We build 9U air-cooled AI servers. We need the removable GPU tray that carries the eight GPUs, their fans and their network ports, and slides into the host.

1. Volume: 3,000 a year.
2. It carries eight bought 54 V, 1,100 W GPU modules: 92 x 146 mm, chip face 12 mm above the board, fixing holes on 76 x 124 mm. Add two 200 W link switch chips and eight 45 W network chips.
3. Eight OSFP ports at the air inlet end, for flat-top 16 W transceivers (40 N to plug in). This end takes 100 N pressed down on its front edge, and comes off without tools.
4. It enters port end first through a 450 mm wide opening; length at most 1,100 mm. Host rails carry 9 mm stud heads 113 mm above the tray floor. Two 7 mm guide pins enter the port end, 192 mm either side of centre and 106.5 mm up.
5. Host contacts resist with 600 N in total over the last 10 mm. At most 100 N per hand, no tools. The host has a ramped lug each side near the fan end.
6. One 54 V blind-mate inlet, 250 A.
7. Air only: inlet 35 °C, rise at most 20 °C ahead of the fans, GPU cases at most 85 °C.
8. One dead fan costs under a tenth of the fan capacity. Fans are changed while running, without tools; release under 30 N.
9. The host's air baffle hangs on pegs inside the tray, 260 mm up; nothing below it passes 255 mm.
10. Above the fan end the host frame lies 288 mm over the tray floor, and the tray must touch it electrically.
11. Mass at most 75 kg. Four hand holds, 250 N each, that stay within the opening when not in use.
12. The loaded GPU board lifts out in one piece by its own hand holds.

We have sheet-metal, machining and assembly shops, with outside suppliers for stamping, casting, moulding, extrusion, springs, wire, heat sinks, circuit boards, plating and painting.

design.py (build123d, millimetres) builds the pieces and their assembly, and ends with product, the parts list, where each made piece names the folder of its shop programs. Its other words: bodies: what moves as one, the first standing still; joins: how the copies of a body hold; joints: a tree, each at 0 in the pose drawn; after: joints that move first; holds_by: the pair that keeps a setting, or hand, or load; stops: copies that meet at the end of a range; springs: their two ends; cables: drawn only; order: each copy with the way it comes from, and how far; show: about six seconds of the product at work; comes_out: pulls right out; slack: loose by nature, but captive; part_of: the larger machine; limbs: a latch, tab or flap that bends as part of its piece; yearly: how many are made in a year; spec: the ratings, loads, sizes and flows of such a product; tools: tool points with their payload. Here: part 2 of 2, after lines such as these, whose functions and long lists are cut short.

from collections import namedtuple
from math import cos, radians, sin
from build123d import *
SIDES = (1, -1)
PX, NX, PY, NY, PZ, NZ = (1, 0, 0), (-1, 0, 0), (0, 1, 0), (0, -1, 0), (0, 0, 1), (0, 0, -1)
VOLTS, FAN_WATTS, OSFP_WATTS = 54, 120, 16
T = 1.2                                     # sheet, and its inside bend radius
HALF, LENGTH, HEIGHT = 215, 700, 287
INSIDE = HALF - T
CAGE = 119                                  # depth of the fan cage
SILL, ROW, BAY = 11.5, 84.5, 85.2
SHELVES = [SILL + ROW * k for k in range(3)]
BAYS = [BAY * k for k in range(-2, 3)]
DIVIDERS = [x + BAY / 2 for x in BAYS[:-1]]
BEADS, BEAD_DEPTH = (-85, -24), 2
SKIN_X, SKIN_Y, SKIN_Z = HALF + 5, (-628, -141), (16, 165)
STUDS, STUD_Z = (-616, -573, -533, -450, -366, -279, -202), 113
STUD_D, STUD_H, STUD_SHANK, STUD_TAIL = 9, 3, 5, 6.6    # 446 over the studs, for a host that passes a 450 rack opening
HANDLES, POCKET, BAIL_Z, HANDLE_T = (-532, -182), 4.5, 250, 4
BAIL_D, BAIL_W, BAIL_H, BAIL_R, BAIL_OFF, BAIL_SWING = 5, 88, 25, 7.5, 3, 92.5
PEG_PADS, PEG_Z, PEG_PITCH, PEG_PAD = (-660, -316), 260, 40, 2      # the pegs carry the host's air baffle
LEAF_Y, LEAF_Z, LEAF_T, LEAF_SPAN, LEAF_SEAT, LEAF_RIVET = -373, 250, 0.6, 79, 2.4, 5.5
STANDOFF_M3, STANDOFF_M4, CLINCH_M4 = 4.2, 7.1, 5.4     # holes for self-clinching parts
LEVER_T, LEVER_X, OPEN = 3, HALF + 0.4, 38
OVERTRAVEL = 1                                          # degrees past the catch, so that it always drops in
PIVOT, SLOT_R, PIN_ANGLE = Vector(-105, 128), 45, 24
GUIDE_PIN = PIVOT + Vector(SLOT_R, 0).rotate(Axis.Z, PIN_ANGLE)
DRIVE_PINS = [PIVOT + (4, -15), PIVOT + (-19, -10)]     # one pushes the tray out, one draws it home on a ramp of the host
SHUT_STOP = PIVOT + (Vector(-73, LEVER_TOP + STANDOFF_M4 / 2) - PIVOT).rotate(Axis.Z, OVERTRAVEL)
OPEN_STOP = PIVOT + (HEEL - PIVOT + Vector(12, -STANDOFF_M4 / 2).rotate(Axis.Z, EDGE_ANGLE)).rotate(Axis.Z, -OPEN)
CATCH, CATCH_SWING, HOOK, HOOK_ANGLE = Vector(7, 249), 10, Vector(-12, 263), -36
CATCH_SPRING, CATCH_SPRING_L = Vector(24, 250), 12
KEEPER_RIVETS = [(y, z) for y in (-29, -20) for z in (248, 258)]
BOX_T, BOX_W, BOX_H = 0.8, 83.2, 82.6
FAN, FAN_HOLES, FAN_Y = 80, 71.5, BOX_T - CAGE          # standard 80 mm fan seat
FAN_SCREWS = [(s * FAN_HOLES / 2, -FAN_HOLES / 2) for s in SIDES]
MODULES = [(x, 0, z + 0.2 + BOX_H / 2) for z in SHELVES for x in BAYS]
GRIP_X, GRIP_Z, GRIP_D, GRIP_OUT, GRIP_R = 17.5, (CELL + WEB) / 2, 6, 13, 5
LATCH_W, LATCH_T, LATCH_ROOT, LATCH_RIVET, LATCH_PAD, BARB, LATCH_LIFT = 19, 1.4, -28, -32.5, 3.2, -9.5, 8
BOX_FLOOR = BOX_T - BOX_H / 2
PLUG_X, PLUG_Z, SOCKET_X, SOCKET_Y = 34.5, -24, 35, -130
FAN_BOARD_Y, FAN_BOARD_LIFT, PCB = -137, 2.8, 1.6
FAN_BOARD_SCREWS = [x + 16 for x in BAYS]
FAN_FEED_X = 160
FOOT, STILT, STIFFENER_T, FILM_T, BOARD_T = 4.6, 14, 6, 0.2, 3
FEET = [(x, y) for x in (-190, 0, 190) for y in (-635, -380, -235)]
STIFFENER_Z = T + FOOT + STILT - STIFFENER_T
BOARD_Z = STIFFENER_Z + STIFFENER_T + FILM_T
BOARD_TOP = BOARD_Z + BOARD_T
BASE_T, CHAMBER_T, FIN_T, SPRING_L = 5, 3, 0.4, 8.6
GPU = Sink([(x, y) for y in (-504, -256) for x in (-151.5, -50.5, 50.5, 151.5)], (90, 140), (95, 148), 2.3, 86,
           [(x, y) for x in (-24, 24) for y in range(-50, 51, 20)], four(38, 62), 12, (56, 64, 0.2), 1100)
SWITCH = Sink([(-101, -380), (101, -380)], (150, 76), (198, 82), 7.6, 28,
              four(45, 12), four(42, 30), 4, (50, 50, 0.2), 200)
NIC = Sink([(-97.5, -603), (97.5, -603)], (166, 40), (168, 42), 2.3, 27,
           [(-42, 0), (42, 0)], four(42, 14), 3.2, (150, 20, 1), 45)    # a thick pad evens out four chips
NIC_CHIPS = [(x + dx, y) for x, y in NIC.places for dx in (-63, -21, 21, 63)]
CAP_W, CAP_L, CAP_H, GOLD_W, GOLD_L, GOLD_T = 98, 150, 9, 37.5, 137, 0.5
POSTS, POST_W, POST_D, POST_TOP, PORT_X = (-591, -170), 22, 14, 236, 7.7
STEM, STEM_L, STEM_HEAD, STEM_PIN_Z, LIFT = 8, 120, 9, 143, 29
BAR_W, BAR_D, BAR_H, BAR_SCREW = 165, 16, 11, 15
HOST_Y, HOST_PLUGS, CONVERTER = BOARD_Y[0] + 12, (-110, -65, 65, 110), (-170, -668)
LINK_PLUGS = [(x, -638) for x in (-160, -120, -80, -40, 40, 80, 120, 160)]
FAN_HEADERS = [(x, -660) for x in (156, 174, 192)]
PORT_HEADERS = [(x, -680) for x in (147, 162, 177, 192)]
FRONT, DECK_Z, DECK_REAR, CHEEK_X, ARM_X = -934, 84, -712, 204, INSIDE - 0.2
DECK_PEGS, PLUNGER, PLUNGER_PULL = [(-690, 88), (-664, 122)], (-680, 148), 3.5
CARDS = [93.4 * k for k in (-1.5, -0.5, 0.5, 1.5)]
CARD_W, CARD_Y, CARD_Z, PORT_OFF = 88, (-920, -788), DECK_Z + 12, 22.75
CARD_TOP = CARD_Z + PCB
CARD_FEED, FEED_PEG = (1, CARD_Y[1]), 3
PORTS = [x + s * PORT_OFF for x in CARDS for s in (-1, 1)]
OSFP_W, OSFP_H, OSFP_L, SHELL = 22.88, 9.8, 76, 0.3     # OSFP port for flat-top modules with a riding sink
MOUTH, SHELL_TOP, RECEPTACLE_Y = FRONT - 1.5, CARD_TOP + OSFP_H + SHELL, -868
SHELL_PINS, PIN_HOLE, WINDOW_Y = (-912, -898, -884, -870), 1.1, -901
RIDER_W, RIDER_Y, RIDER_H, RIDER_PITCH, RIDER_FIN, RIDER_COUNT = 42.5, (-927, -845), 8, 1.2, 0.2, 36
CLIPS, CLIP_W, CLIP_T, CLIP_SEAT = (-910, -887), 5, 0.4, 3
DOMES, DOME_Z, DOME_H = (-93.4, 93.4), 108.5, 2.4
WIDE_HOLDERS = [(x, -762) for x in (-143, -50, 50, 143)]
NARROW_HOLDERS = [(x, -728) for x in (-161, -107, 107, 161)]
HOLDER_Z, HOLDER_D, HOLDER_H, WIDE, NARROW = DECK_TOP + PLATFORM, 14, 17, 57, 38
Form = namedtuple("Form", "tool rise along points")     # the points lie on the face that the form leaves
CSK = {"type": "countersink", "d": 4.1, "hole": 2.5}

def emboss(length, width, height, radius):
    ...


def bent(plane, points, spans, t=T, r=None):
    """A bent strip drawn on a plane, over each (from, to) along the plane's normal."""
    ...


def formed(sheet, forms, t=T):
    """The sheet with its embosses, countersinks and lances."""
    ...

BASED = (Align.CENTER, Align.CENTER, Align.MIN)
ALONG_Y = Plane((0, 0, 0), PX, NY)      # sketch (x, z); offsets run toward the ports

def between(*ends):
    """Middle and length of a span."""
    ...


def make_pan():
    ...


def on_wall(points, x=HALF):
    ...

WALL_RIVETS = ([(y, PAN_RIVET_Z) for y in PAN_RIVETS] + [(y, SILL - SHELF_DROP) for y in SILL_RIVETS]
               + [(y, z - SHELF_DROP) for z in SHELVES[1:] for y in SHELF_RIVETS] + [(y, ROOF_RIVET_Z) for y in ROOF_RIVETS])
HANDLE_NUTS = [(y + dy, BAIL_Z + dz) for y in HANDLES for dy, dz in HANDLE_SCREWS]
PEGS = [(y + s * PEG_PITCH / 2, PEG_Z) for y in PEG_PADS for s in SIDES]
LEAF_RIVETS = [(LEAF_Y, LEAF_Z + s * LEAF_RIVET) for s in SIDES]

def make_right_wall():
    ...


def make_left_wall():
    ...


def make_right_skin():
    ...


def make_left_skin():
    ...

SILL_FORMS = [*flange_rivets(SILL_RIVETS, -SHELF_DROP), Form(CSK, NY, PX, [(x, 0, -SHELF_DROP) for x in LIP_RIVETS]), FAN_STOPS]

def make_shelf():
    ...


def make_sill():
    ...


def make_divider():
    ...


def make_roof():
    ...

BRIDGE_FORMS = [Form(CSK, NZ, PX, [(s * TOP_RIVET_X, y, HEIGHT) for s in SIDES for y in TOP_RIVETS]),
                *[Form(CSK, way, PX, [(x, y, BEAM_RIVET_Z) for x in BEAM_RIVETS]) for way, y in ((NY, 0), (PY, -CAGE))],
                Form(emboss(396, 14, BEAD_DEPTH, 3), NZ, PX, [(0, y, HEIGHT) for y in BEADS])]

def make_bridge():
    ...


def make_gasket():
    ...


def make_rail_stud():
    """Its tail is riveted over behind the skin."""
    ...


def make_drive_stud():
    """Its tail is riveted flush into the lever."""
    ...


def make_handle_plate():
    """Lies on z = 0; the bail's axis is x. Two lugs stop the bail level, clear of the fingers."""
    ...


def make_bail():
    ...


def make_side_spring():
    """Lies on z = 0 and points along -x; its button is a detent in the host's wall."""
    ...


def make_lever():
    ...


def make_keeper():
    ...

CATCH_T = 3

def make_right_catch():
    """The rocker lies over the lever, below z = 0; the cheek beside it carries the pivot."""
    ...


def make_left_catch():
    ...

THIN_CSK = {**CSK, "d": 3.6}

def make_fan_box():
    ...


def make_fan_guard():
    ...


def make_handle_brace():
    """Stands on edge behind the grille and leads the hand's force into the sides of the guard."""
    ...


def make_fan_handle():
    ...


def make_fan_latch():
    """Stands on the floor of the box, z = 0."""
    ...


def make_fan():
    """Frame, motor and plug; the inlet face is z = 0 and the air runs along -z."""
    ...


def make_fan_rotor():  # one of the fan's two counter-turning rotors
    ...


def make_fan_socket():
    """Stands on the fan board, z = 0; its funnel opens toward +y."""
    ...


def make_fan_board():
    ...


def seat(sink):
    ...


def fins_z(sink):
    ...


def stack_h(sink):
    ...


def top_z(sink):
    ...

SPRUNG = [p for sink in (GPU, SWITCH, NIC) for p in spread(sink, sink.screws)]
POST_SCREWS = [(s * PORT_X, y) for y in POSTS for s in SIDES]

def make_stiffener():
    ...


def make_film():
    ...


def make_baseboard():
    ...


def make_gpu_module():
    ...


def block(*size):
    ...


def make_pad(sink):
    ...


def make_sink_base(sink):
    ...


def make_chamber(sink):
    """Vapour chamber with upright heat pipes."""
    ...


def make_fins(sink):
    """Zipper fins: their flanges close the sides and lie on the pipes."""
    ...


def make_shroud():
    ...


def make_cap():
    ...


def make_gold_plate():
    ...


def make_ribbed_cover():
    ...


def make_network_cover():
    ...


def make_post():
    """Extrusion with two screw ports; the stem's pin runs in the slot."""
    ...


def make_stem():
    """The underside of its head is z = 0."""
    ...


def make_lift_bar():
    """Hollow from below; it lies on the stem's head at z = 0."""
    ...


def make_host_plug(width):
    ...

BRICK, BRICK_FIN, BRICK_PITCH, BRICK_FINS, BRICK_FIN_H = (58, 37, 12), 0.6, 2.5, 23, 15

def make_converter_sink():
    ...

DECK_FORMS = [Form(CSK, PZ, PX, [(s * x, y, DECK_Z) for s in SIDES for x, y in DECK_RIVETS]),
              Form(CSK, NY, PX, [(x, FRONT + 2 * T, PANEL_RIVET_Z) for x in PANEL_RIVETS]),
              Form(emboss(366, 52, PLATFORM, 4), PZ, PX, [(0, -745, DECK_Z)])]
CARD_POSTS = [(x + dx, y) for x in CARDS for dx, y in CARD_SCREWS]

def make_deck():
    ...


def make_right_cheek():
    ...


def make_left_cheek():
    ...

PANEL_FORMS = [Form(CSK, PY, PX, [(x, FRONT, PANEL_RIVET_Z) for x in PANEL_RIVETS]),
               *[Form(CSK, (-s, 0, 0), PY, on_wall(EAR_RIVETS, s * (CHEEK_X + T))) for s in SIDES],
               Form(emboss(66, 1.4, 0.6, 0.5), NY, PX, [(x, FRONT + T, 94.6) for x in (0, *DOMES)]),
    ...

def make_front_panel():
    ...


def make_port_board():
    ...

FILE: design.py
def make_port_cage():
    """Stands on the board, z = 0; the mouth is closed all round ahead of the board's edge."""
    x, top, low = (OSFP_W + SHELL) / 2, OSFP_H + SHELL / 2, -SHELL / 2
    with BuildPart() as cage:
        add(bent(ALONG_Y, [(-x, 0), (-x, top), (x, top), (x, 0)], [(-MOUTH - OSFP_L, -CARD_Y[0])], SHELL))
        add(bent(ALONG_Y, [(-0.25, low), (-x, low), (-x, top), (x, top), (x, low), (0.25, low)], [(1 - CARD_Y[0], -MOUTH)], SHELL))
        add(bent(ALONG_Y, [(-x, 1), (-x, top), (x, top), (x, 1)], [(-CARD_Y[0], 1 - CARD_Y[0])], SHELL))
        with Locations(*[(s * x, y, -PCB - 0.6) for s in SIDES for y in SHELL_PINS]):
            Box(SHELL, 0.9, 3, align=BASED)
        with Locations((0, WINDOW_Y, top)):
            Box(18.4, 38.4, 1, mode=Mode.SUBTRACT)
        with Locations((0, RECEPTACLE_Y - 22, 4)):      # seats of the module's latch
            Box(30, 4, 3, mode=Mode.SUBTRACT)
    return cage.part


RIDER_FORMS = [Form(emboss(36, 16, 0.9, 1), NZ, PY, [(0, WINDOW_Y, T)])]


def make_rider_base():
    """The pad below dips through the cage's roof and rides on the module."""
    y, length = between(*RIDER_Y)
    with BuildPart() as base:
        with BuildSketch(), Locations((0, y)):
            RectangleRounded(RIDER_W, length, 1)
        extrude(amount=T)
    return formed(base.part, RIDER_FORMS)

NOTCHES = [y + s * (CLIP_W / 2 + 0.75) for y in CLIPS for s in (-1, 1)]
RIDER_OUTLINE = [(RIDER_Y[0], 0), (RIDER_Y[1], 0), (RIDER_Y[1], RIDER_H),
                 *zip(sorted(2 * NOTCHES, reverse=True), 2 * [RIDER_H, CLIP_SEAT, CLIP_SEAT, RIDER_H]), (RIDER_Y[0], RIDER_H)]
RIDER_ROOFS = [(RIDER_Y[0] + 2, NOTCHES[0] - 2), (NOTCHES[1] + 2, NOTCHES[2] - 2), (NOTCHES[3] + 2, -866), (-864, RIDER_Y[1] - 2)]
RIDER_STACK = (RIDER_COUNT - 1) * RIDER_PITCH + RIDER_FIN


def make_rider_fins():
    """Zipper fins, stacked along z; two notches take the clips."""
    y, length = between(*RIDER_Y)
    with BuildPart() as fins:
        with BuildSketch(*[Plane.XY.offset(k * RIDER_PITCH) for k in range(RIDER_COUNT)]):
            Polygon(*RIDER_OUTLINE, align=None)
        extrude(amount=RIDER_FIN)
        with BuildSketch():
            with Locations((y, RIDER_FIN / 2)):
                Rectangle(length, RIDER_FIN)
            for y, length in (between(*roof) for roof in RIDER_ROOFS):
                with Locations((y, RIDER_H - RIDER_FIN / 2)):
                    Rectangle(length, RIDER_FIN)
        extrude(amount=RIDER_STACK)
    return fins.part


def make_rider_clip():
    """The bow presses the fins at z = 0; the barbs catch under the board."""
    x, under = RIDER_W / 2 + 0.3 + CLIP_T / 2, CARD_Z - SHELL_TOP - T - CLIP_SEAT
    half = [(x - 1.4, under - 0.14), (x, under - 1.84), (x, 1.8), (5, CLIP_T / 2)]
    return bent(ALONG_Y, [(-a, b) for a, b in half] + half[::-1], [(-CLIP_W / 2, CLIP_W / 2)], CLIP_T)


def make_receptacle():
    with BuildPart() as receptacle:
        Box(21.5, 20, 8, align=BASED)
        with Locations((0, -10, 3.5)):
            Box(19.4, 13, 1.2, mode=Mode.SUBTRACT)
    return receptacle.part


def make_holder(width):
    """The lid bends at its right end and snaps under the hook on the left."""
    a, h = width / 2, HOLDER_H
    with BuildPart() as holder:
        with BuildSketch(Plane.XZ):
            Polygon((-a, 0), (a, 0), (a, 9), (a - 1.5, 11), (a - 1.5, h - 1), (a - 3.5, h), (7.5 - a, h), (6.5 - a, h - 2.5), (3 - a, h - 2.5),
                    (3 - a, h - 4.3), (8 - a, h - 4.3), (9 - a, h - 2), (a - 3.3, h - 2), (a - 3.3, 10), (a - 2, 8), (a - 2, 2),
                    (8 - a, 2), (8 - a, 11), (2 - a, 11), (2 - a, h - 1.6), (4.3 - a, h - 1.6), (2 - a, h + 1), (-a, h + 1), align=None)
            with Locations((4 - a, 5.5)):
                Rectangle(4, 7, mode=Mode.SUBTRACT)
        extrude(amount=HOLDER_D / 2, both=True, taper=0.5)
    return holder.part


# ---------------------------------------------------------------- bought hardware

def turned(*profile):
    """A round part from its (radius, z) corners."""
    with BuildPart() as part:
        with BuildSketch(Plane.XZ):
            Polygon(*profile, align=None)
        revolve(axis=Axis.Z)
    return part.part


def tube(outer, inner, length):
    return turned((inner / 2, 0), (outer / 2, 0), (outer / 2, length), (inner / 2, length))


def screw(d, length, head_d, head_h, shoulder=None):
    """The head bears on z = 0; a shoulder is (diameter, length)."""
    neck, long = shoulder or (d, 0)
    with BuildPart() as part:
        Cylinder(head_d / 2, head_h, align=BASED)
        chamfer(part.edges().sort_by(Axis.Z)[-1], head_h * 0.45)
        with Locations((0, 0, -long - length)):
            Cylinder(d / 2, length, align=BASED)
        if shoulder:
            with Locations((0, 0, -long)):
                Cylinder(neck / 2, long, align=BASED)
        with BuildSketch(Plane.XY.offset(head_h)):
            RegularPolygon(d / 3, 6, major_radius=False)
        extrude(amount=-head_h * 0.6, mode=Mode.SUBTRACT)
    return part.part


def flush_rivet():
    r, head = CSK["hole"] / 2, CSK["d"] / 2
    return turned((0.6, 0), (head, 0), (r, r - head), (r, head - r - 2 * T), (head, -2 * T), (0.6, -2 * T))


def latch_rivet():
    r, head, grip = THIN_CSK["hole"] / 2, THIN_CSK["d"] / 2, BOX_T + LATCH_PAD
    return turned((0.6, 0), (head, 0), (r, head - r), (r, grip), (2.4, grip), (2, grip + 0.6), (0.6, grip + 0.6))


def round_rivet(grip):
    return turned((0, 1.5), (1.2, 1.1), (2.2, 0), (1.25, 0), (1.25, -grip), (2.2, -grip), (1.2, -grip - 1.1), (0, -grip - 1.5))


def make_plunger_knob():
    with BuildPart() as knob:
        add(turned((0, -3.8), (1.5, -3.8), (2, -3.3), (2, 8), (0, 8)))
        with BuildSketch(Plane.XY.offset(7)):
            SlotOverall(16, 9, rotation=90)
        extrude(amount=5)
    return knob.part


def at(point, way=PZ, along=None):
    return Plane(origin=point, x_dir=along, z_dir=way).location


def both_walls(points, x, out=1):
    """Places on the right wall, then on the left; z points outward, or inward with out = -1."""
    return [at((s * x, *tuple(p)[:2]), (s * out, 0, 0), (0, s * out, 0)) for s in SIDES for p in points]


def rivets_in(forms):
    return [at(p, -Vector(f.rise)) for f in forms if f.tool is CSK for p in f.points]


def standing(points, z, way=PZ):
    return [at((x, y, z), way, PX) for x, y in points]


def in_modules(*places):
    return [Pos(m) * place for m in MODULES for place in places]


def copies(piece, places):
    return [place * piece for place in places]


HEAD_Z = STIFFENER_Z - SPRING_L
FAN_PLACE = at((0, FAN_Y, 0), NY, PX)
LEVER_FACE, LEVER_PIN_END = LEVER_X + LEVER_T, INSIDE + 5
FAN_BOARD_POSTS = [(x, FAN_BOARD_Y, z) for z in SHELVES for x in FAN_BOARD_SCREWS]
PLUNGERS = both_walls([PLUNGER], ARM_X - T, -1)         # the right one stands behind the harness
BAR_Z = POST_TOP + STEM_HEAD - 3
POST_PLACES = [Location((0, y, 0), (0, 0, turn)) for y, turn in zip(POSTS, (0, 180))]


def flat_on_walls(x, t):
    """A flat piece drawn in (y, z), with its inner face x from the middle."""
    return [at((x, 0, 0), PX, PY), at((-x - t, 0, 0), PX, PY)]


def turned_holders(points):
    return [Location((x, y, HOLDER_Z), (0, 0, 180 * (x > 0))) for x, y in points]


if __name__ == "__main__":
    rivet, peg, m3_screw = flush_rivet(), tube(STANDOFF_M4, 4, 6), screw(3, 5, 5.6, 2.4)
    assembly = Compound(children=[
        Location() * make_pan(),  # Pan-1
        Location() * make_right_wall(),  # Right wall-1
        Location() * make_left_wall(),  # Left wall-1
        Location() * make_right_skin(),  # Right skin-1
        Location() * make_left_skin(),  # Left skin-1
        Pos(0, 0, SILL) * make_sill(),  # Sill-1
        *copies(make_shelf(), [Pos(0, 0, z) for z in SHELVES[1:]]),  # Shelf
        *copies(make_divider(), [Pos(x, 0, 0) for x in DIVIDERS]),  # Divider
        Location() * make_roof(),  # Roof-1
        Location() * make_bridge(),  # Bridge-1
        *copies(make_gasket(), [Pos(0, y, HEIGHT - BEAD_DEPTH) for y in BEADS]),  # Gasket
        *copies(rivet, both_walls(WALL_RIVETS, HALF)),  # Wall rivet
        *copies(rivet, [Pos(0, 0, SILL) * place for place in rivets_in(SILL_FORMS[2:])]),  # Sill rivet
        *copies(rivet, rivets_in(BRIDGE_FORMS)),  # Bridge rivet
        *copies(make_rail_stud(), both_walls([(y, STUD_Z) for y in STUDS], SKIN_X)),  # Rail stud
        *copies(peg, both_walls(PEGS, HALF - PEG_PAD, -1) + both_walls(DECK_PEGS, HALF, -1)),  # Peg
        *copies(make_handle_plate(), both_walls([(y, BAIL_Z) for y in HANDLES], HALF - POCKET)),  # Handle plate
        *copies(make_bail(), both_walls([(y, BAIL_Z) for y in HANDLES], HALF - POCKET + BAIL_OFF)),  # Bail
        *copies(turned((2, -0.9), (2.7, -0.9), (2.7, 0), (3.95, 0), (3.95, 2), (2, 2)), both_walls(HANDLE_NUTS, INSIDE - POCKET, -1)),  # Handle nut
        *copies(screw(4, 8, 7.6, 2.2), both_walls(HANDLE_NUTS, HALF - POCKET + HANDLE_T)),  # Handle screw
        *copies(make_side_spring(), [at((s * (HALF - LEAF_SEAT), LEAF_Y, LEAF_Z), (s, 0, 0), PY) for s in SIDES]),  # Side spring
        *copies(round_rivet(T + LEAF_T), both_walls(LEAF_RIVETS, HALF - LEAF_SEAT + LEAF_T)),  # Spring rivet
        *copies(make_lever(), flat_on_walls(LEVER_X, LEVER_T)),  # Lever
        *copies(make_drive_stud(), both_walls(DRIVE_PINS, LEVER_FACE)),  # Drive stud
        *copies(tube(STANDOFF_M4, 4, 5), both_walls([PIVOT], INSIDE)),  # Lever pivot
        *copies(tube(12, 4.3, 1), both_walls([PIVOT], LEVER_PIN_END)),  # Pivot washer
        *copies(screw(4, 5, 7.6, 2.2), both_walls([PIVOT], LEVER_PIN_END + 1)),  # Pivot screw
        *copies(tube(STANDOFF_M3, 3, 5), both_walls([GUIDE_PIN], INSIDE)),  # Slot pin
        *copies(screw(3, 4, 5.6, 2.4), both_walls([GUIDE_PIN], LEVER_PIN_END)),  # Slot screw
        *copies(peg, both_walls([SHUT_STOP, OPEN_STOP], INSIDE)),  # Lever stop
        *copies(make_keeper(), flat_on_walls(HALF, LEVER_T)),  # Keeper
        *copies(round_rivet(T + LEVER_T), both_walls(KEEPER_RIVETS, HALF + LEVER_T)),  # Keeper rivet
        at((LEVER_FACE + 0.1, 0, 0), PX, PY) * make_right_catch(),  # Right catch-1
        at((-LEVER_FACE - 0.1, 0, 0), PX, PY) * make_left_catch(),  # Left catch-1
        *copies(screw(3, LEVER_T, 6.5, 1.6, (4, CATCH_T + 0.2)), both_walls([CATCH], LEVER_FACE + CATCH_T + 0.2)),  # Catch screw

        *copies(tube(5, 4, CATCH_SPRING_L), [Pos(s * (LEVER_X + LEVER_T / 2), CATCH_SPRING.X, CATCH_SPRING.Y) for s in SIDES]),  # Catch spring
        *copies(make_fan_box(), in_modules(Pos())),  # Fan box
        *copies(make_fan_guard(), in_modules(Pos())),  # Fan guard
        *copies(make_fan(), in_modules(FAN_PLACE)),  # Fan
        *copies(make_fan_rotor(), in_modules(FAN_PLACE)),  # Fan rotor
        *copies(screw(4.8, 13, 9.1, 4), in_modules(*[at((x, -CAGE, z), NY) for x, z in FAN_SCREWS])),  # Fan screw
        *copies(make_fan_handle(), in_modules(Pos(0, 0, GRIP_Z))),  # Fan handle
        *copies(make_handle_brace(), in_modules(Pos())),  # Handle brace

        *copies(screw(3, 6, 5.6, 2.4), in_modules(*[at((s * GRIP_X, -BOX_T - T, GRIP_Z), NY) for s in SIDES])),  # Grip screw
        *copies(make_fan_latch(), in_modules(Pos(0, 0, BOX_FLOOR))),  # Fan latch
        *copies(latch_rivet(), in_modules(Pos(0, LATCH_RIVET, -BOX_H / 2))),  # Latch rivet
        *copies(make_fan_board(), [Pos(0, FAN_BOARD_Y, z + FAN_BOARD_LIFT) for z in SHELVES]),  # Fan board
        *copies(make_fan_socket(), [Pos(x + SOCKET_X, SOCKET_Y, z + FAN_BOARD_LIFT + PCB) for z in SHELVES for x in BAYS]),  # Fan socket
        *copies(tube(STANDOFF_M3, 3, FAN_BOARD_LIFT + T), [Pos(x, y, z - T) for x, y, z in FAN_BOARD_POSTS]),  # Fan board standoff
        *copies(m3_screw, [Pos(x, y, z + FAN_BOARD_LIFT + PCB) for x, y, z in FAN_BOARD_POSTS]),  # Fan board screw
        Pos(0, 0, STIFFENER_Z) * make_stiffener(),  # Stiffener-1
        *copies(tube(STANDOFF_M4, 4, STILT), standing(FEET, STIFFENER_Z + STIFFENER_T, NZ)),  # Stiffener standoff
        *copies(screw(4, 8, 8, 3.1), standing(FEET, FOOT, NZ)),  # Floor screw
        Pos(0, 0, BOARD_Z - FILM_T) * make_film(),  # Insulating film-1
        Pos(0, 0, BOARD_Z) * make_baseboard(),  # Baseboard-1
        Pos(0, HOST_Y, BOARD_TOP) * make_host_plug(76),  # Power connector-1
        *copies(make_host_plug(38), standing([(x, HOST_Y) for x in HOST_PLUGS], BOARD_TOP)),  # Host connector
        *copies(block(26, 10, 12), standing(LINK_PLUGS, BOARD_TOP)),  # Link connector
        Pos(*CONVERTER, BOARD_TOP) * block(*BRICK),  # Bus converter-1
        Pos(*CONVERTER, BOARD_TOP + BRICK[2]) * make_converter_sink(),  # Converter sink-1
        *copies(make_gpu_module(), standing(GPU.places, BOARD_TOP)),  # GPU module
        *copies(make_pad(GPU), standing(GPU.places, BOARD_TOP + GPU.chip_h)),  # GPU pad
        *copies(make_sink_base(GPU), standing(GPU.places, seat(GPU))),  # GPU sink base
        *copies(make_chamber(GPU), standing(GPU.places, seat(GPU) + BASE_T)),  # GPU chamber
        *copies(make_fins(GPU), standing(GPU.places, fins_z(GPU))),  # GPU fins
        *copies(make_shroud(), [at((x + s * GPU.fins[0] / 2, y, fins_z(GPU) + stack_h(GPU) / 2), (s, 0, 0), PZ) for x, y in GPU.places for s in SIDES]),  # Shroud
        *copies(make_cap(), standing(GPU.places, top_z(GPU))),  # Cap
        *copies(make_gold_plate(), standing(GPU.places, top_z(GPU) + CAP_H - GOLD_T)),  # Gold plate
        *copies(block(55, 55, SWITCH.chip_h), standing(SWITCH.places, BOARD_TOP)),  # Switch chip
        *copies(make_pad(SWITCH), standing(SWITCH.places, BOARD_TOP + SWITCH.chip_h)),  # Switch pad
        *copies(make_sink_base(SWITCH), standing(SWITCH.places, seat(SWITCH))),  # Switch sink base
        *copies(make_chamber(SWITCH), standing(SWITCH.places, seat(SWITCH) + BASE_T)),  # Switch chamber
        *copies(make_fins(SWITCH), standing(SWITCH.places, fins_z(SWITCH))),  # Switch fins
        Pos(0, SWITCH.places[0][1], top_z(SWITCH)) * make_ribbed_cover(),  # Ribbed cover-1
        *copies(block(25, 25, NIC.chip_h), standing(NIC_CHIPS, BOARD_TOP)),  # Network chip
        *copies(make_pad(NIC), standing(NIC.places, BOARD_TOP + NIC.chip_h)),  # Network pad
        *copies(make_sink_base(NIC), standing(NIC.places, seat(NIC))),  # Network sink base
        *copies(make_chamber(NIC), standing(NIC.places, seat(NIC) + BASE_T)),  # Network chamber
        *copies(make_fins(NIC), standing(NIC.places, fins_z(NIC))),  # Network fins
        *copies(make_network_cover(), standing(NIC.places, top_z(NIC))),  # Network cover
        *copies(screw(4, 4.5, 8.5, 2.5, (5, seat(GPU) - HEAD_Z)), standing(SPRUNG[:32], HEAD_Z, NZ)),  # Long shoulder screw
        *copies(screw(4, 4.5, 8.5, 2.5, (5, seat(NIC) - HEAD_Z)), standing(SPRUNG[32:], HEAD_Z, NZ)),  # Short shoulder screw
        *copies(tube(8, 5.8, SPRING_L), standing(SPRUNG, HEAD_Z)),  # Sink spring
        *copies(make_post(), [place * Pos(0, 0, BOARD_TOP) for place in POST_PLACES]),  # Post
        *copies(screw(4, 16, 7, 4), standing(POST_SCREWS, STIFFENER_Z, NZ)),  # Post screw
        *copies(make_stem(), [place * Pos(0, 0, POST_TOP) for place in POST_PLACES]),  # Stem
        *copies(tube(3, 1.8, 10), [place * at((0, 3, STEM_PIN_Z), NY) for place in POST_PLACES]),  # Stem pin
        *copies(make_lift_bar(), [place * Pos(0, 0, BAR_Z) for place in POST_PLACES]),  # Lift bar
        *copies(screw(3, 8, 5.6, 2.4), standing([(s * BAR_SCREW, y) for y in POSTS for s in SIDES], BAR_Z + 2.5)),  # Bar screw
        Location() * make_deck(),  # Deck-1
        Location() * make_right_cheek(),  # Right cheek-1
        Location() * make_left_cheek(),  # Left cheek-1
        Location() * make_front_panel(),  # Front panel-1
        *copies(rivet, rivets_in(DECK_FORMS[:1])),  # Deck rivet
        *copies(rivet, rivets_in(PANEL_FORMS)),  # Panel rivet
        *copies(tube(STANDOFF_M3, 3, 8), [at((x, FRONT + T - DOME_H, DOME_Z), NY) for x in DOMES]),  # Panel post
        *copies(turned((2.05, -T), (3.2, -T), (3.2, 0), (5, 0), (5, 7), (2.05, 7)), PLUNGERS),  # Plunger
        *copies(make_plunger_knob(), PLUNGERS),  # Plunger knob
        *copies(tube(STANDOFF_M3, 3, CARD_Z - DECK_Z), standing(CARD_POSTS, DECK_Z)),  # Port board standoff
        *copies(make_port_board(), [Pos(x, 0, CARD_Z) for x in CARDS]),  # Port board
        *copies(m3_screw, standing(CARD_POSTS, CARD_TOP)),  # Port board screw
        *copies(make_receptacle(), [Pos(x, RECEPTACLE_Y, CARD_TOP) for x in PORTS]),  # Port connector
        *copies(make_port_cage(), [Pos(x, 0, CARD_TOP) for x in PORTS]),  # Port cage
        *copies(make_rider_base(), [Pos(x, 0, SHELL_TOP) for x in PORTS]),  # Port sink base
        *copies(make_rider_fins(), [at((x - RIDER_STACK / 2, 0, SHELL_TOP + T), PX, PY) for x in PORTS]),  # Port fins
        *copies(make_rider_clip(), [Pos(x, y, SHELL_TOP + T + CLIP_SEAT) for x in PORTS for y in CLIPS]),  # Port clip
        *copies(make_holder(WIDE), turned_holders(WIDE_HOLDERS)),  # Wide cable holder
        *copies(make_holder(NARROW), turned_holders(NARROW_HOLDERS)),  # Narrow cable holder
    ])

# ---------------------------------------------------------------- product

def named(piece, first, last=None, step=1):
    return [f"{piece}-{k}" for k in range(first, (last or first) + 1, step)]


def family(material, finish, *names, **more):
    return {name: {"folder": name.lower().replace(" ", "_"), "material": material, "finish": finish, **more} for name in names}


def bought(what, *names, **more):
    return {name: {"bought": what, **more} for name in names}


def shoulder_screw(d, length, shoulder):
    thread = {"male": True, "d": d, "pitch": {3: 0.5, 4: 0.7}[d], "from": [0, 0, -shoulder], "to": [0, 0, -shoulder - length]}
    return {"material": "steel", "finish": "stainless steel", "threads": [thread]}


def put(copies, way=None, travel=30):
    return {"put": copies, **({"from": way, "travel": travel} if way else {})}


def put_sides(piece, count, travel=15, out=1, first=1):
    """The right wall's copies, then the left wall's."""
    return [put(named(piece, first + k * count, first + (k + 1) * count - 1), (s * out, 0, 0), travel) for k, s in enumerate(SIDES)]


def group(name, steps, way, travel):
    return [{"group": name, "steps": steps}, put([f"@{name}"], way, travel)]


def pairs(first, second, kind):
    """Joins each of the first copies to the one of the second that it falls to."""
    return [[copy, second[k * len(second) // len(first)], kind] for k, copy in enumerate(first)]


WALLS, HANDS, FANS = ["Right wall-1", "Left wall-1"], ("right", "left"), range(1, 16)
SINKS = {"GPU": 8, "Switch": 2, "Network": 2}
SEATS = ["Sill-1", "Shelf-1", "Shelf-2"]
BLACK, BRIGHT = "#1c1c1e plastic", {"material": "steel", "finish": "zinc steel"}


def fan_steps(k):
    return [{"group": f"cassette {k}", "steps": [
                put([f"Fan-{k}", f"Fan rotor-{k}"]), put([f"Fan guard-{k}"], NY, 130), put(named("Fan screw", 2 * k - 1, 2 * k), NY)]},
            {"group": f"module {k}", "steps": [
                put([f"Fan box-{k}"]), {"put": [f"Fan latch-{k}"], "path": [[0, 0, 3.3], [0, -145, 0]]}, put([f"Latch rivet-{k}"], NZ),
                put([f"Fan handle-{k}"], PY), put([f"Handle brace-{k}"], NY, 130), put(named("Grip screw", 2 * k - 1, 2 * k), NY, 130),
                put([f"@cassette {k}"], NY, 130)]},
            put([f"@module {k}"], PY, 140)]


def sink_steps(name, k):
    steps = [put([f"{name} sink base-{k}"]), put([f"{name} chamber-{k}"], PZ), put([f"{name} fins-{k}"], PZ, 220), put([f"{name} pad-{k}"], NZ)]
    if name == "GPU":
        steps += [put([f"Shroud-{2 * k - 1}"], PX), put([f"Shroud-{2 * k}"], NX), put([f"Cap-{k}"], PZ), put([f"Gold plate-{k}"], PZ)]
    if name == "Network":
        steps += [put([f"Network cover-{k}"], PZ)]
    return group(f"{name} sink {k}", steps, PZ, 240)


def wall_steps(k, s):
    out, inward, hand = (s, 0, 0), (-s, 0, 0), HANDS[k].title()
    return [put([WALLS[k]]),
            put(named("Peg", 4 * k + 1, 4 * k + 4) + named("Peg", 2 * k + 9, 2 * k + 10), out),
            put([f"Lever pivot-{k + 1}", f"Slot pin-{k + 1}", *named("Lever stop", 2 * k + 1, 2 * k + 2), *named("Handle nut", 8 * k + 1, 8 * k + 8)], inward),
            *group(f"{HANDS[k]} skin", [put([f"{hand} skin-1"]), put(named("Rail stud", k * len(STUDS) + 1, (k + 1) * len(STUDS)), out)], out, 30),
            put([f"Keeper-{k + 1}", f"Side spring-{k + 1}"], out),
            put(named("Keeper rivet", 4 * k + 1, 4 * k + 4) + named("Spring rivet", 2 * k + 1, 2 * k + 2), out)]


def lever_steps(k, s):
    out = (s, 0, 0)
    return group(f"{HANDS[k]} lever", [
        put([f"Lever-{k + 1}"]), put(named("Drive stud", 2 * k + 1, 2 * k + 2), out), put([f"Catch spring-{k + 1}"], PZ),
        put([f"{HANDS[k].title()} catch-1"], PZ), put([f"Catch screw-{k + 1}"], out)], out, 30)


ORDER = [
    put(["Pan-1"]), *group("sill", [put(["Sill-1"]), put(named("Fan board standoff", 1, 5), NZ)], PZ, 30), put(named("Sill rivet", 1, 4), PY),
    *group("fan cage", [put(named("Shelf", 1, 2)), put(named("Fan board standoff", 6, 15), NZ), put(named("Divider", 1, 4), NY, 160)], PZ, 30), put(["Roof-1"], PZ),
    *[step for k in range(3) for step in (
        {"group": f"fan board {k + 1}", "steps": [put([f"Fan board-{k + 1}"]), put(named("Fan socket", 5 * k + 1, 5 * k + 5), PZ)]},
        {"put": [f"@fan board {k + 1}"], "path": [[0, 0, 3], [0, -40, 0]]}, put(named("Fan board screw", 5 * k + 1, 5 * k + 5), PZ, 10))],
    *[step for k, s in enumerate(SIDES) for step in group(f"{HANDS[k]} side", wall_steps(k, s), (s, 0, 0), 30)],
    *put_sides("Wall rivet", len(WALL_RIVETS)), put(["Bridge-1"], PZ), put(named("Bridge rivet", 1, 6), PZ),
    put(named("Bridge rivet", 7, 11), PY), put(named("Bridge rivet", 12, 16), NY), put(named("Gasket", 1, 2), PZ),
    *put_sides("Bail", 2), *put_sides("Handle plate", 2), *put_sides("Handle screw", 8),
    *[step for k, s in enumerate(SIDES) for step in lever_steps(k, s)],
    *put_sides("Pivot washer", 1), *put_sides("Pivot screw", 1), *put_sides("Slot screw", 1),
    *group("GPU board", [
        put(["Stiffener-1"]), put(named("Stiffener standoff", 1, len(FEET)), PZ), put(["Insulating film-1"], PZ),
        *group("populated board", [
            put(["Baseboard-1"]),
            put(["Power connector-1", "Bus converter-1", *named("Host connector", 1, 4), *named("Link connector", 1, 8),
                 *named("GPU module", 1, 8), *named("Switch chip", 1, 2), *named("Network chip", 1, 8)], PZ),
            put(["Converter sink-1"], PZ)], PZ, 30),
        *[step for name, count in SINKS.items() for k in range(1, count + 1) for step in sink_steps(name, k)],
        put(named("Sink spring", 1, 48), NZ), put(named("Long shoulder screw", 1, 32) + named("Short shoulder screw", 1, 16), NZ, 40),
        *[step for k in (1, 2) for step in group(f"upright {k}", [
            put([f"Post-{k}"]), put([f"Stem-{k}"], PZ, 130), put([f"Stem pin-{k}"], (0, 2 * k - 3, 0)),
            put([f"Lift bar-{k}"], PZ), put(named("Bar screw", 2 * k - 1, 2 * k), PZ)], PZ, 240)],
        put(named("Post screw", 1, 4), NZ),
        put(["Ribbed cover-1"], PZ)], PZ, 300),
    put(named("Floor screw", 1, len(FEET)), NZ),
    *group("deck", [
        put(["Deck-1"]), put(named("Port board standoff", 1, 12), NZ), put(["Right cheek-1", "Left cheek-1"], PZ), put(named("Deck rivet", 1, 12), NZ),
        *[step for k in range(4) for step in group(f"port board {k + 1}", [
            put([f"Port board-{k + 1}"]), put(named("Port connector", 2 * k + 1, 2 * k + 2), PZ), put(named("Port cage", 2 * k + 1, 2 * k + 2), PZ)], PZ, 30)],
        put(named("Port board screw", 1, 12), PZ),
        *[step for k in range(1, 9) for step in group(f"port sink {k}", [put([f"Port sink base-{k}"]), put([f"Port fins-{k}"], PZ)], PZ, 30)],
        put(named("Port clip", 1, 16), PZ),
        *group("panel", [put(["Front panel-1"]), put(named("Panel post", 1, 2), PY)], NY, 30),
        put(named("Panel rivet", 1, 8), NY), *put_sides("Panel rivet", 2, first=9),
        put(named("Wide cable holder", 1, 4) + named("Narrow cable holder", 1, 4), PZ)], NY, 60),
    *[put([f"Plunger-{k}", f"Plunger knob-{k}"], (-s, 0, 0)) for k, s in enumerate(SIDES, 1)],
    *[step for k in FANS for step in fan_steps(k)]]


def link_cable(k):
    """From a port, through two holders, across the tray to its network chip."""
    x, wide, narrow = PORTS[k], WIDE_HOLDERS[k // 2], NARROW_HOLDERS[k // 2]
    s, off, z = -1 if x > 0 else 1, 1 if k % 2 else -1, HOLDER_Z + 8.5
    plug = LINK_PLUGS[(k + 4) % 8]
    return {"d": 8, "finish": "#22404c rubber", "through": [
        ["deck", [x, RECEPTACLE_Y + 10, CARD_TOP + 4.5], PY], ["deck", [x, -815, CARD_TOP + 6], PY],
        ["deck", [wide[0] + 3 * s + 11 * off, wide[1], z], PY], ["deck", [narrow[0] + 3 * s + 4.5 * off, narrow[1], z], PY],
        ["frame", [narrow[0] + 65 * s, -690 + 9 * (k % 4), 100 - 7 * (k % 4) + 4 * s], [s, 0.1, -0.2]],
        ["frame", [*plug, BOARD_TOP + 12], NZ]]}


def fan_cable(k):
    """The harness loops at the right wall and runs along it to a fan board."""
    x, z = 205.5, 100 + 12 * k
    return {"d": 7, "finish": "#33201e rubber", "through": [
        ["frame", [*FAN_HEADERS[k], BOARD_TOP + 10], PZ], ["frame", [176 + 8 * k, -706, 100], PZ], ["frame", [184 + 8 * k, -680, 160 + 5 * k], PY],
        ["frame", [x, -610, z], PY], ["frame", [x, -180, SHELVES[k] + 45], PY],
        ["frame", [FAN_FEED_X, FAN_BOARD_Y, SHELVES[k] + FAN_BOARD_LIFT + PCB + 10], NZ]]}


def card_cable(k):
    x, y = CARDS[k] + CARD_FEED[0], CARD_FEED[1]
    return {"d": 3, "finish": "black rubber", "through": [
        ["frame", [*PORT_HEADERS[k], BOARD_TOP + 10], PZ], ["frame", [(x + 190) / 2, -700, 75], [-1, 0, 0.2]],
        ["deck", [NARROW_HOLDERS[k][0], NARROW_HOLDERS[k][1], HOLDER_Z + 4], NY],
        ["deck", [WIDE_HOLDERS[k][0], WIDE_HOLDERS[k][1], HOLDER_Z + 12], NY], ["deck", [x, y, CARD_TOP + 4], NY]]}


product = {
    "name": "GPU tray of a 9U air-cooled AI server",
    "yearly": 3000,
    "part_of": "9U rack server",
    "pieces": {
        **family("galvanised steel DX51D", "zinc steel", "Pan", "Right wall", "Left wall", "Right skin", "Left skin", "Sill", "Shelf", "Divider",
                 "Roof", "Bridge", "Deck", "Right cheek", "Left cheek", "Fan box", "Fan guard"),
        **family("steel DC01", "#242426 paint", "Front panel", "Network cover", "Handle brace"),
        **family("stainless steel 304", "stainless steel", "Lever", "Keeper"),
        **family("structural steel S355", "chrome", "Bail"),
        **family("stainless steel 304", "stainless steel", "Side spring", "Port clip", flexible=True),      # half-hard strip
        **family("nickel silver", "nickel", "Port cage"),
        **family("spring steel", "stainless steel", "Catch spring", "Sink spring"),
        **family("cold-heading steel C10C", "nickel", "Rail stud", "Drive stud", set=True),
        **family("zinc", "chrome", "Handle plate"),
        **family("zinc", "#1565d8 paint", "Right catch", "Left catch"),
        **family("zinc", "#242426 paint", "Fan handle"),
        **family("PC-ABS V0", BLACK, "Fan latch", "Ribbed cover"),
        **family("PC-ABS V0", "#3c3c40 plastic", "Cap"),
        **family("PA6-GF30 V0", "#2c2c2e plastic", "Lift bar"),
        **family("PA6 V0", BLACK, "Wide cable holder", "Narrow cable holder"),
        **family("PC V0", BLACK, "Shroud", "Insulating film"),
        **family("foam", "#d9cfae plastic", "Gasket"),      # conductive fabric over foam
        **family("silicone", "grey plastic", "GPU pad", "Switch pad"),  # phase-change film of 8 W/mK
        **family("silicone", "grey plastic", "Network pad"),            # filled gap pad of 6 W/mK
        **family("copper", "nickel", *[f"{name} sink base" for name in SINKS], "Port sink base"),

        **family("aluminium 1050-H14", "#57534e nickel", *[f"{name} fins" for name in SINKS]),
        **family("copper", "nickel", "Port fins"),
        **family("aluminium 5052-H32", "aluminium", "Stiffener"),
        **family("aluminium 5052-H32", "#e2c78e anodised", "Gold plate"),
        **family("aluminium 6063-T6", "aluminium", "Converter sink"),
        **family("aluminium 6063-T6", "black anodised", "Post"),
        **family("aluminium 6061-T6", "black anodised", "Stem"),
        **family("FR4", "#2b2622 plastic", "Baseboard", "Port board", "Fan board"),
        **bought("flush tubular rivet 2.5 x 2.4", "Wall rivet", "Sill rivet", "Deck rivet", set=True, **BRIGHT),
        **bought("flush blind rivet 2.5 x 2.4", "Bridge rivet", set=True, **BRIGHT),
        **bought("flush tubular rivet 2.5 x 4", "Latch rivet", set=True, **BRIGHT),
        **bought("flush tubular rivet 2.5 x 2.4, black", "Panel rivet", set=True, material="steel", finish="blackened steel"),
        **bought("RIVET 2.5x1.8", "Spring rivet"), **bought("RIVET 2.5x4.2", "Keeper rivet"),
        **bought("STANDOFF M4x6", "Peg", "Lever stop"), **bought("STANDOFF M4x5", "Lever pivot"), **bought("STANDOFF M4x14", "Stiffener standoff"),
        **bought("STANDOFF M3x5", "Slot pin"), **bought("STANDOFF M3x4", "Fan board standoff"),
        **bought("STANDOFF M3x8", "Panel post"),
        **bought("STANDOFF M3x12", "Port board standoff"), **bought("CLINCH M4", "Handle nut"),
        # the screws of handles, levers, catches and fan grips carry a locking patch
        **bought("ISO7380 M4x8", "Handle screw"), **bought("ISO7380 M4x5", "Pivot screw"), **bought("ISO7045 M3x4", "Slot screw"),

        **bought("ISO7045 M3x6", "Grip screw"), **bought("ISO7045 M3x5", "Fan board screw", "Port board screw"), **bought("ISO7045 M3x8", "Bar screw"),
        **bought("ISO7045 M4x8", "Floor screw"), **bought("ISO4762 M4x16", "Post screw"), **bought("TAPPING 4.8x13", "Fan screw"),
        **bought("washer ISO 7093 M4", "Pivot washer", **BRIGHT), **bought("spring pin ISO 8752 3 x 10", "Stem pin", **BRIGHT),
        **bought("shoulder screw 4 x 3.2, M3", "Catch screw", **shoulder_screw(3, LEVER_T, CATCH_T + 0.2)),
        **bought("shoulder screw 5 x 30, M4", "Long shoulder screw", **shoulder_screw(4, 4.5, seat(GPU) - HEAD_Z)),
        **bought("shoulder screw 5 x 22, M4", "Short shoulder screw", **shoulder_screw(4, 4.5, seat(NIC) - HEAD_Z)),
        **bought("press-in spring plunger 4 mm", "Plunger", grams=4, **BRIGHT),
        **bought("press-in spring plunger 4 mm", "Plunger knob", grams=2, material="steel", finish="#1a8cf0 plastic"),
        **bought("fan 80 x 80 x 80 54 V 120 W 170 CFM 2200 Pa, with blind-mate plug", "Fan", "Fan rotor", material="PBT-GF30 V0", finish=BLACK, grams=220),
        **bought("blind-mate fan socket, 4 pins, 54 V 5 A, float 1", "Fan socket", material="PBT-GF30 V0", finish=BLACK, grams=3),
        **bought("GPU module 54 V 1100 W, with mezzanine sockets", "GPU module", material="FR4", finish=BLACK, grams=380),
        **bought("link switch chip 200 W", "Switch chip", material="silicon", finish="nickel", grams=45),
        **bought("network chip 800 Gb/s 45 W", "Network chip", material="silicon", finish="nickel", grams=8),
        **bought("quarter-brick bus converter, 54 V to 12 V 100 A, loss 36 W", "Bus converter", material="aluminium", finish=BLACK, grams=80),
        **bought("blind-mate power connector 54 V 250 A", "Power connector", material="PBT-GF30 V0", finish=BLACK, grams=70),
        **bought("blind-mate PCIe backplane connector", "Host connector", material="PBT-GF30 V0", finish=BLACK, grams=25),
        **bought("twinax cable connector, 8 lanes", "Link connector", material="PBT-GF30 V0", finish=BLACK, grams=4),
        **bought("OSFP connector, 60 contacts, with twinax tail", "Port connector", material="PBT-GF30 V0", finish=BLACK, grams=5),
        **bought("vapour chamber 90 x 140 with 12 flattened heat pipes 12 x 196", "GPU chamber", material="copper", finish="copper", grams=850),
        **bought("vapour chamber 150 x 76 with 4 flattened heat pipes 12 x 206", "Switch chamber", material="copper", finish="copper", grams=420),
        **bought("vapour chamber 166 x 40 with 2 flattened heat pipes 12 x 60", "Network chamber", material="copper", finish="copper", grams=160)},
    "bodies": {
        "frame": ["Pan-1"],
        "deck": ["Deck-1", "Right cheek-1", "Left cheek-1", "Front panel-1", *[copy for piece, count in (
            ("Plunger", 2), ("Deck rivet", 12), ("Panel rivet", 12), ("Panel post", 2), ("Port board standoff", 12), ("Port board", 4), ("Port board screw", 12),
            ("Port connector", 8), ("Port cage", 8), ("Port sink base", 8), ("Port fins", 8), ("Port clip", 16), ("Wide cable holder", 4),
            ("Narrow cable holder", 4)) for copy in named(piece, 1, count)]],
        **{f"{hand} plunger": [f"Plunger knob-{k}"] for k, hand in enumerate(HANDS, 1)},
        **{f"{hand} lever": [f"Lever-{k}", f"Catch screw-{k}", *named("Drive stud", 2 * k - 1, 2 * k)] for k, hand in enumerate(HANDS, 1)},
        **{f"{hand} catch": [f"{hand.title()} catch-1"] for hand in HANDS},
        **{f"bail {k}": [f"Bail-{k}"] for k in range(1, 5)},
        **{f"lift bar {k}": [f"Stem-{k}", f"Stem pin-{k}", f"Lift bar-{k}", *named("Bar screw", 2 * k - 1, 2 * k)] for k in (1, 2)},
        **{f"fan {k}": [f"{piece}-{k}" for piece in ("Fan box", "Fan guard", "Fan", "Fan handle", "Handle brace", "Fan latch", "Latch rivet")]
           + named("Fan screw", 2 * k - 1, 2 * k) + named("Grip screw", 2 * k - 1, 2 * k) for k in FANS},
        **{f"rotor {k}": [f"Fan rotor-{k}"] for k in FANS}},
    "joins": [
        *pairs(["Right skin-1", "Left skin-1"], WALLS, "weld"),         # spot welds in the embosses
        *pairs(named("Rail stud", 1, 2 * len(STUDS)), ["Right skin-1", "Left skin-1"], "stake"), *pairs(named("Drive stud", 1, 4), named("Lever", 1, 2), "stake"),
        # standoffs, nuts and plungers are self-clinching: the sheet flows into an undercut below a toothed head
        *[join for piece, first, last in (("Peg", 1, 8), ("Peg", 9, 12), ("Handle nut", 1, 16), ("Lever pivot", 1, 2), ("Slot pin", 1, 2), ("Lever stop", 1, 4))
          for join in pairs(named(piece, first, last), WALLS, "press")],
        *pairs(named("Fan board standoff", 1, 15), SEATS, "press"), *pairs(named("Stiffener standoff", 1, len(FEET)), ["Stiffener-1"], "press"),
        *pairs(named("Port board standoff", 1, 12), ["Deck-1"], "press"), *pairs(named("Panel post", 1, 2), ["Front panel-1"], "press"),
        *pairs(named("Plunger", 1, 2), ["Right cheek-1", "Left cheek-1"], "press"), *pairs(named("Stem pin", 1, 2), named("Stem", 1, 2), "press"),
        *[join for piece in ("Fan box", "Handle brace") for join in pairs(named("Fan guard", 1, 15), named(piece, 1, 15), "snap")],
        *pairs(named("Port clip", 1, 16), named("Port board", 1, 4), "snap"),
        # of a GPU module only the sockets are soldered, and it plugs into them
        *pairs(["Power connector-1", "Bus converter-1", *named("Host connector", 1, 4), *named("Link connector", 1, 8), *named("GPU module", 1, 8),
                *named("Switch chip", 1, 2), *named("Network chip", 1, 8)], ["Baseboard-1"], "solder"),
        *pairs(named("Fan socket", 1, 15), named("Fan board", 1, 3), "solder"),
        *[join for piece in ("Port connector", "Port cage") for join in pairs(named(piece, 1, 8), named("Port board", 1, 4), "solder")],
        *pairs(named("Port fins", 1, 8), named("Port sink base", 1, 8), "solder"),
        *[[f"{name} {a}-{k}", f"{name} {b}-{k}", kind] for name, count in SINKS.items() for k in range(1, count + 1)
          for a, b, kind in (("chamber", "sink base", "solder"), ("fins", "chamber", "solder"), ("pad", "sink base", "glue"))],
        *pairs(named("Shroud", 1, 16), named("GPU fins", 1, 8), "glue"), *pairs(named("Cap", 1, 8), named("GPU fins", 1, 8), "glue"),
        *pairs(named("Gold plate", 1, 8), named("Cap", 1, 8), "glue"), *pairs(named("Switch fins", 1, 2), ["Ribbed cover-1"], "glue"),
        *pairs(named("Network cover", 1, 2), named("Network fins", 1, 2), "glue"),
        *pairs(named("Gasket", 1, 2), ["Bridge-1"], "glue"), ["Converter sink-1", "Bus converter-1", "glue"],
        *pairs(named("Wide cable holder", 1, 4) + named("Narrow cable holder", 1, 4), ["Deck-1"], "glue")],
    "joints": [
        *[joint for k, (hand, s) in enumerate(zip(HANDS, SIDES), 1) for joint in (
            {"name": f"{hand} lever", "type": "hinge", "on": "frame", "moves": f"{hand} lever", "at": on_wall([PIVOT], s * LEVER_X)[0], "axis": NX,
             "range": [-OVERTRAVEL, OPEN], "after": {f"{hand} catch": CATCH_SWING}, "holds_by": [f"{hand.title()} catch-1", f"Keeper-{k}"]},
            {"name": f"{hand} catch", "type": "hinge", "on": f"{hand} lever", "moves": f"{hand} catch", "at": on_wall([CATCH], s * LEVER_FACE)[0],
             "axis": NX, "range": [0, CATCH_SWING]})],
        *[{"name": f"bail {k}", "type": "hinge", "on": "frame", "moves": f"bail {k}", "at": [s * (HALF - POCKET + BAIL_OFF), y, BAIL_Z],
           "axis": [0, -s, 0], "range": [0, BAIL_SWING], "slack": True} for k, (s, y) in enumerate(((s, y) for s in SIDES for y in HANDLES), 1)],
        *[{"name": f"lift bar {k}", "type": "slide", "on": "frame", "moves": f"lift bar {k}", "at": [0, y, POST_TOP], "axis": PZ,
           "range": [0, LIFT], "holds_by": "hand"} for k, y in enumerate(POSTS, 1)],
        {"name": "deck", "type": "slide", "on": "frame", "moves": "deck", "at": [0, *DECK_PEGS[0]], "axis": NY, "range": [0, 60], "comes_out": True,
         "after": {f"{hand} plunger": PLUNGER_PULL for hand in HANDS}, "holds_by": ["Plunger knob-2", "Left wall-1"]},
        *[{"name": f"{hand} plunger", "type": "slide", "on": "deck", "moves": f"{hand} plunger", "at": [s * ARM_X, *PLUNGER], "axis": [-s, 0, 0],
           "range": [0, PLUNGER_PULL], "holds_by": [f"Plunger knob-{k}", f"Plunger-{k}"]} for k, (hand, s) in enumerate(zip(HANDS, SIDES), 1)],
        *[joint for k, centre in zip(FANS, MODULES) for joint in (
            {"name": f"fan {k}", "type": "slide", "on": "frame", "moves": f"fan {k}", "at": centre, "axis": PY, "range": [0, 135], "comes_out": True,
             "after": {f"latch {k}": LATCH_LIFT}, "holds_by": [f"Fan latch-{k}", SEATS[(k - 1) // 5]]},
            {"name": f"rotor {k}", "type": "hinge", "on": f"fan {k}", "moves": f"rotor {k}", "at": centre, "axis": PY})]],
    "limbs": [{"name": f"latch {k}", "of": f"Fan latch-{k}", "box": [[-LATCH_W, LATCH_ROOT + 1, -3], [LATCH_W, 17, 8]],
               "at": [x, LATCH_ROOT + 1, z + BOX_FLOOR + 0.4 + LATCH_T / 2], "axis": PX, "range": [0, LATCH_LIFT]} for k, (x, _, z) in zip(FANS, MODULES)],
    "stops": [
        *[stop for k, hand in enumerate(HANDS, 1) for stop in (
            {"joint": f"{hand} lever", "at": -OVERTRAVEL, "between": [f"Lever-{k}", f"Lever stop-{2 * k - 1}"]},
            {"joint": f"{hand} lever", "at": OPEN, "between": [f"Lever-{k}", f"Lever stop-{2 * k}"]},
            *[{"joint": f"{hand} catch", "at": end, "between": [f"{hand.title()} catch-1", f"Lever-{k}"]} for end in (0, CATCH_SWING)],
            {"joint": f"lift bar {k}", "at": 0, "between": [f"Stem-{k}", f"Post-{k}"]},
            {"joint": f"lift bar {k}", "at": LIFT, "between": [f"Stem pin-{k}", f"Post-{k}"]})],
        *[{"joint": f"bail {k}", "at": BAIL_SWING, "between": [f"Bail-{k}", f"Handle plate-{k}"]} for k in range(1, 5)],
        {"joint": "deck", "at": 0, "between": ["Right cheek-1", "Peg-9"]},
        *[{"joint": f"fan {k}", "at": 0, "between": [f"Fan box-{k}", SEATS[(k - 1) // 5]]} for k in FANS]],
    "springs": [{"copy": f"Catch spring-{k}", "from": [f"{hand} lever", [s * (LEVER_X + LEVER_T / 2), CATCH_SPRING.X, CATCH_SPRING.Y]],
                 "to": [f"{hand} catch", [s * (LEVER_X + LEVER_T / 2), CATCH_SPRING.X, CATCH_SPRING.Y + CATCH_SPRING_L]]}
                for k, (hand, s) in enumerate(zip(HANDS, SIDES), 1)],
    "cables": [*map(link_cable, range(8)), *map(fan_cable, range(3)), *map(card_cable, range(4))],
    "order": ORDER,
    "show": [{"move": {f"rotor {k}": 720 for k in FANS}, "seconds": 1.5, "steady": True},
             {"move": {"latch 13": LATCH_LIFT}, "seconds": 0.3}, {"move": {"fan 13": 120}, "seconds": 0.9},
             {"move": {"fan 13": 0}, "seconds": 0.8}, {"move": {"latch 13": 0}, "seconds": 0.2},
             {"move": {f"{hand} catch": CATCH_SWING for hand in HANDS}, "seconds": 0.3},
             {"move": {f"{hand} lever": OPEN for hand in HANDS}, "seconds": 1},
             {"move": {f"bail {k}": BAIL_SWING for k in range(1, 5)}, "seconds": 1}],
    "spec": {"size": [2 * (SKIN_X + STUD_H), 980, HEIGHT + 2], "grams": 64000, "volts": VOLTS, "watts": 11500,
             "loads": [{"on": f"Bail-{k}", "newtons": 300, "way": PZ} for k in range(1, 5)],
             "mates": [["Port cage-1", "OSFP cage"], ["Fan guard-1", "fan 80 seat"]],
             "swap": {"pull": PY, "grip": "Lever-1", "release": "right catch", "tools": False},
             "air": {"in": NY, "watts": 9700, "rise": 20, "inlet": 35}},
}
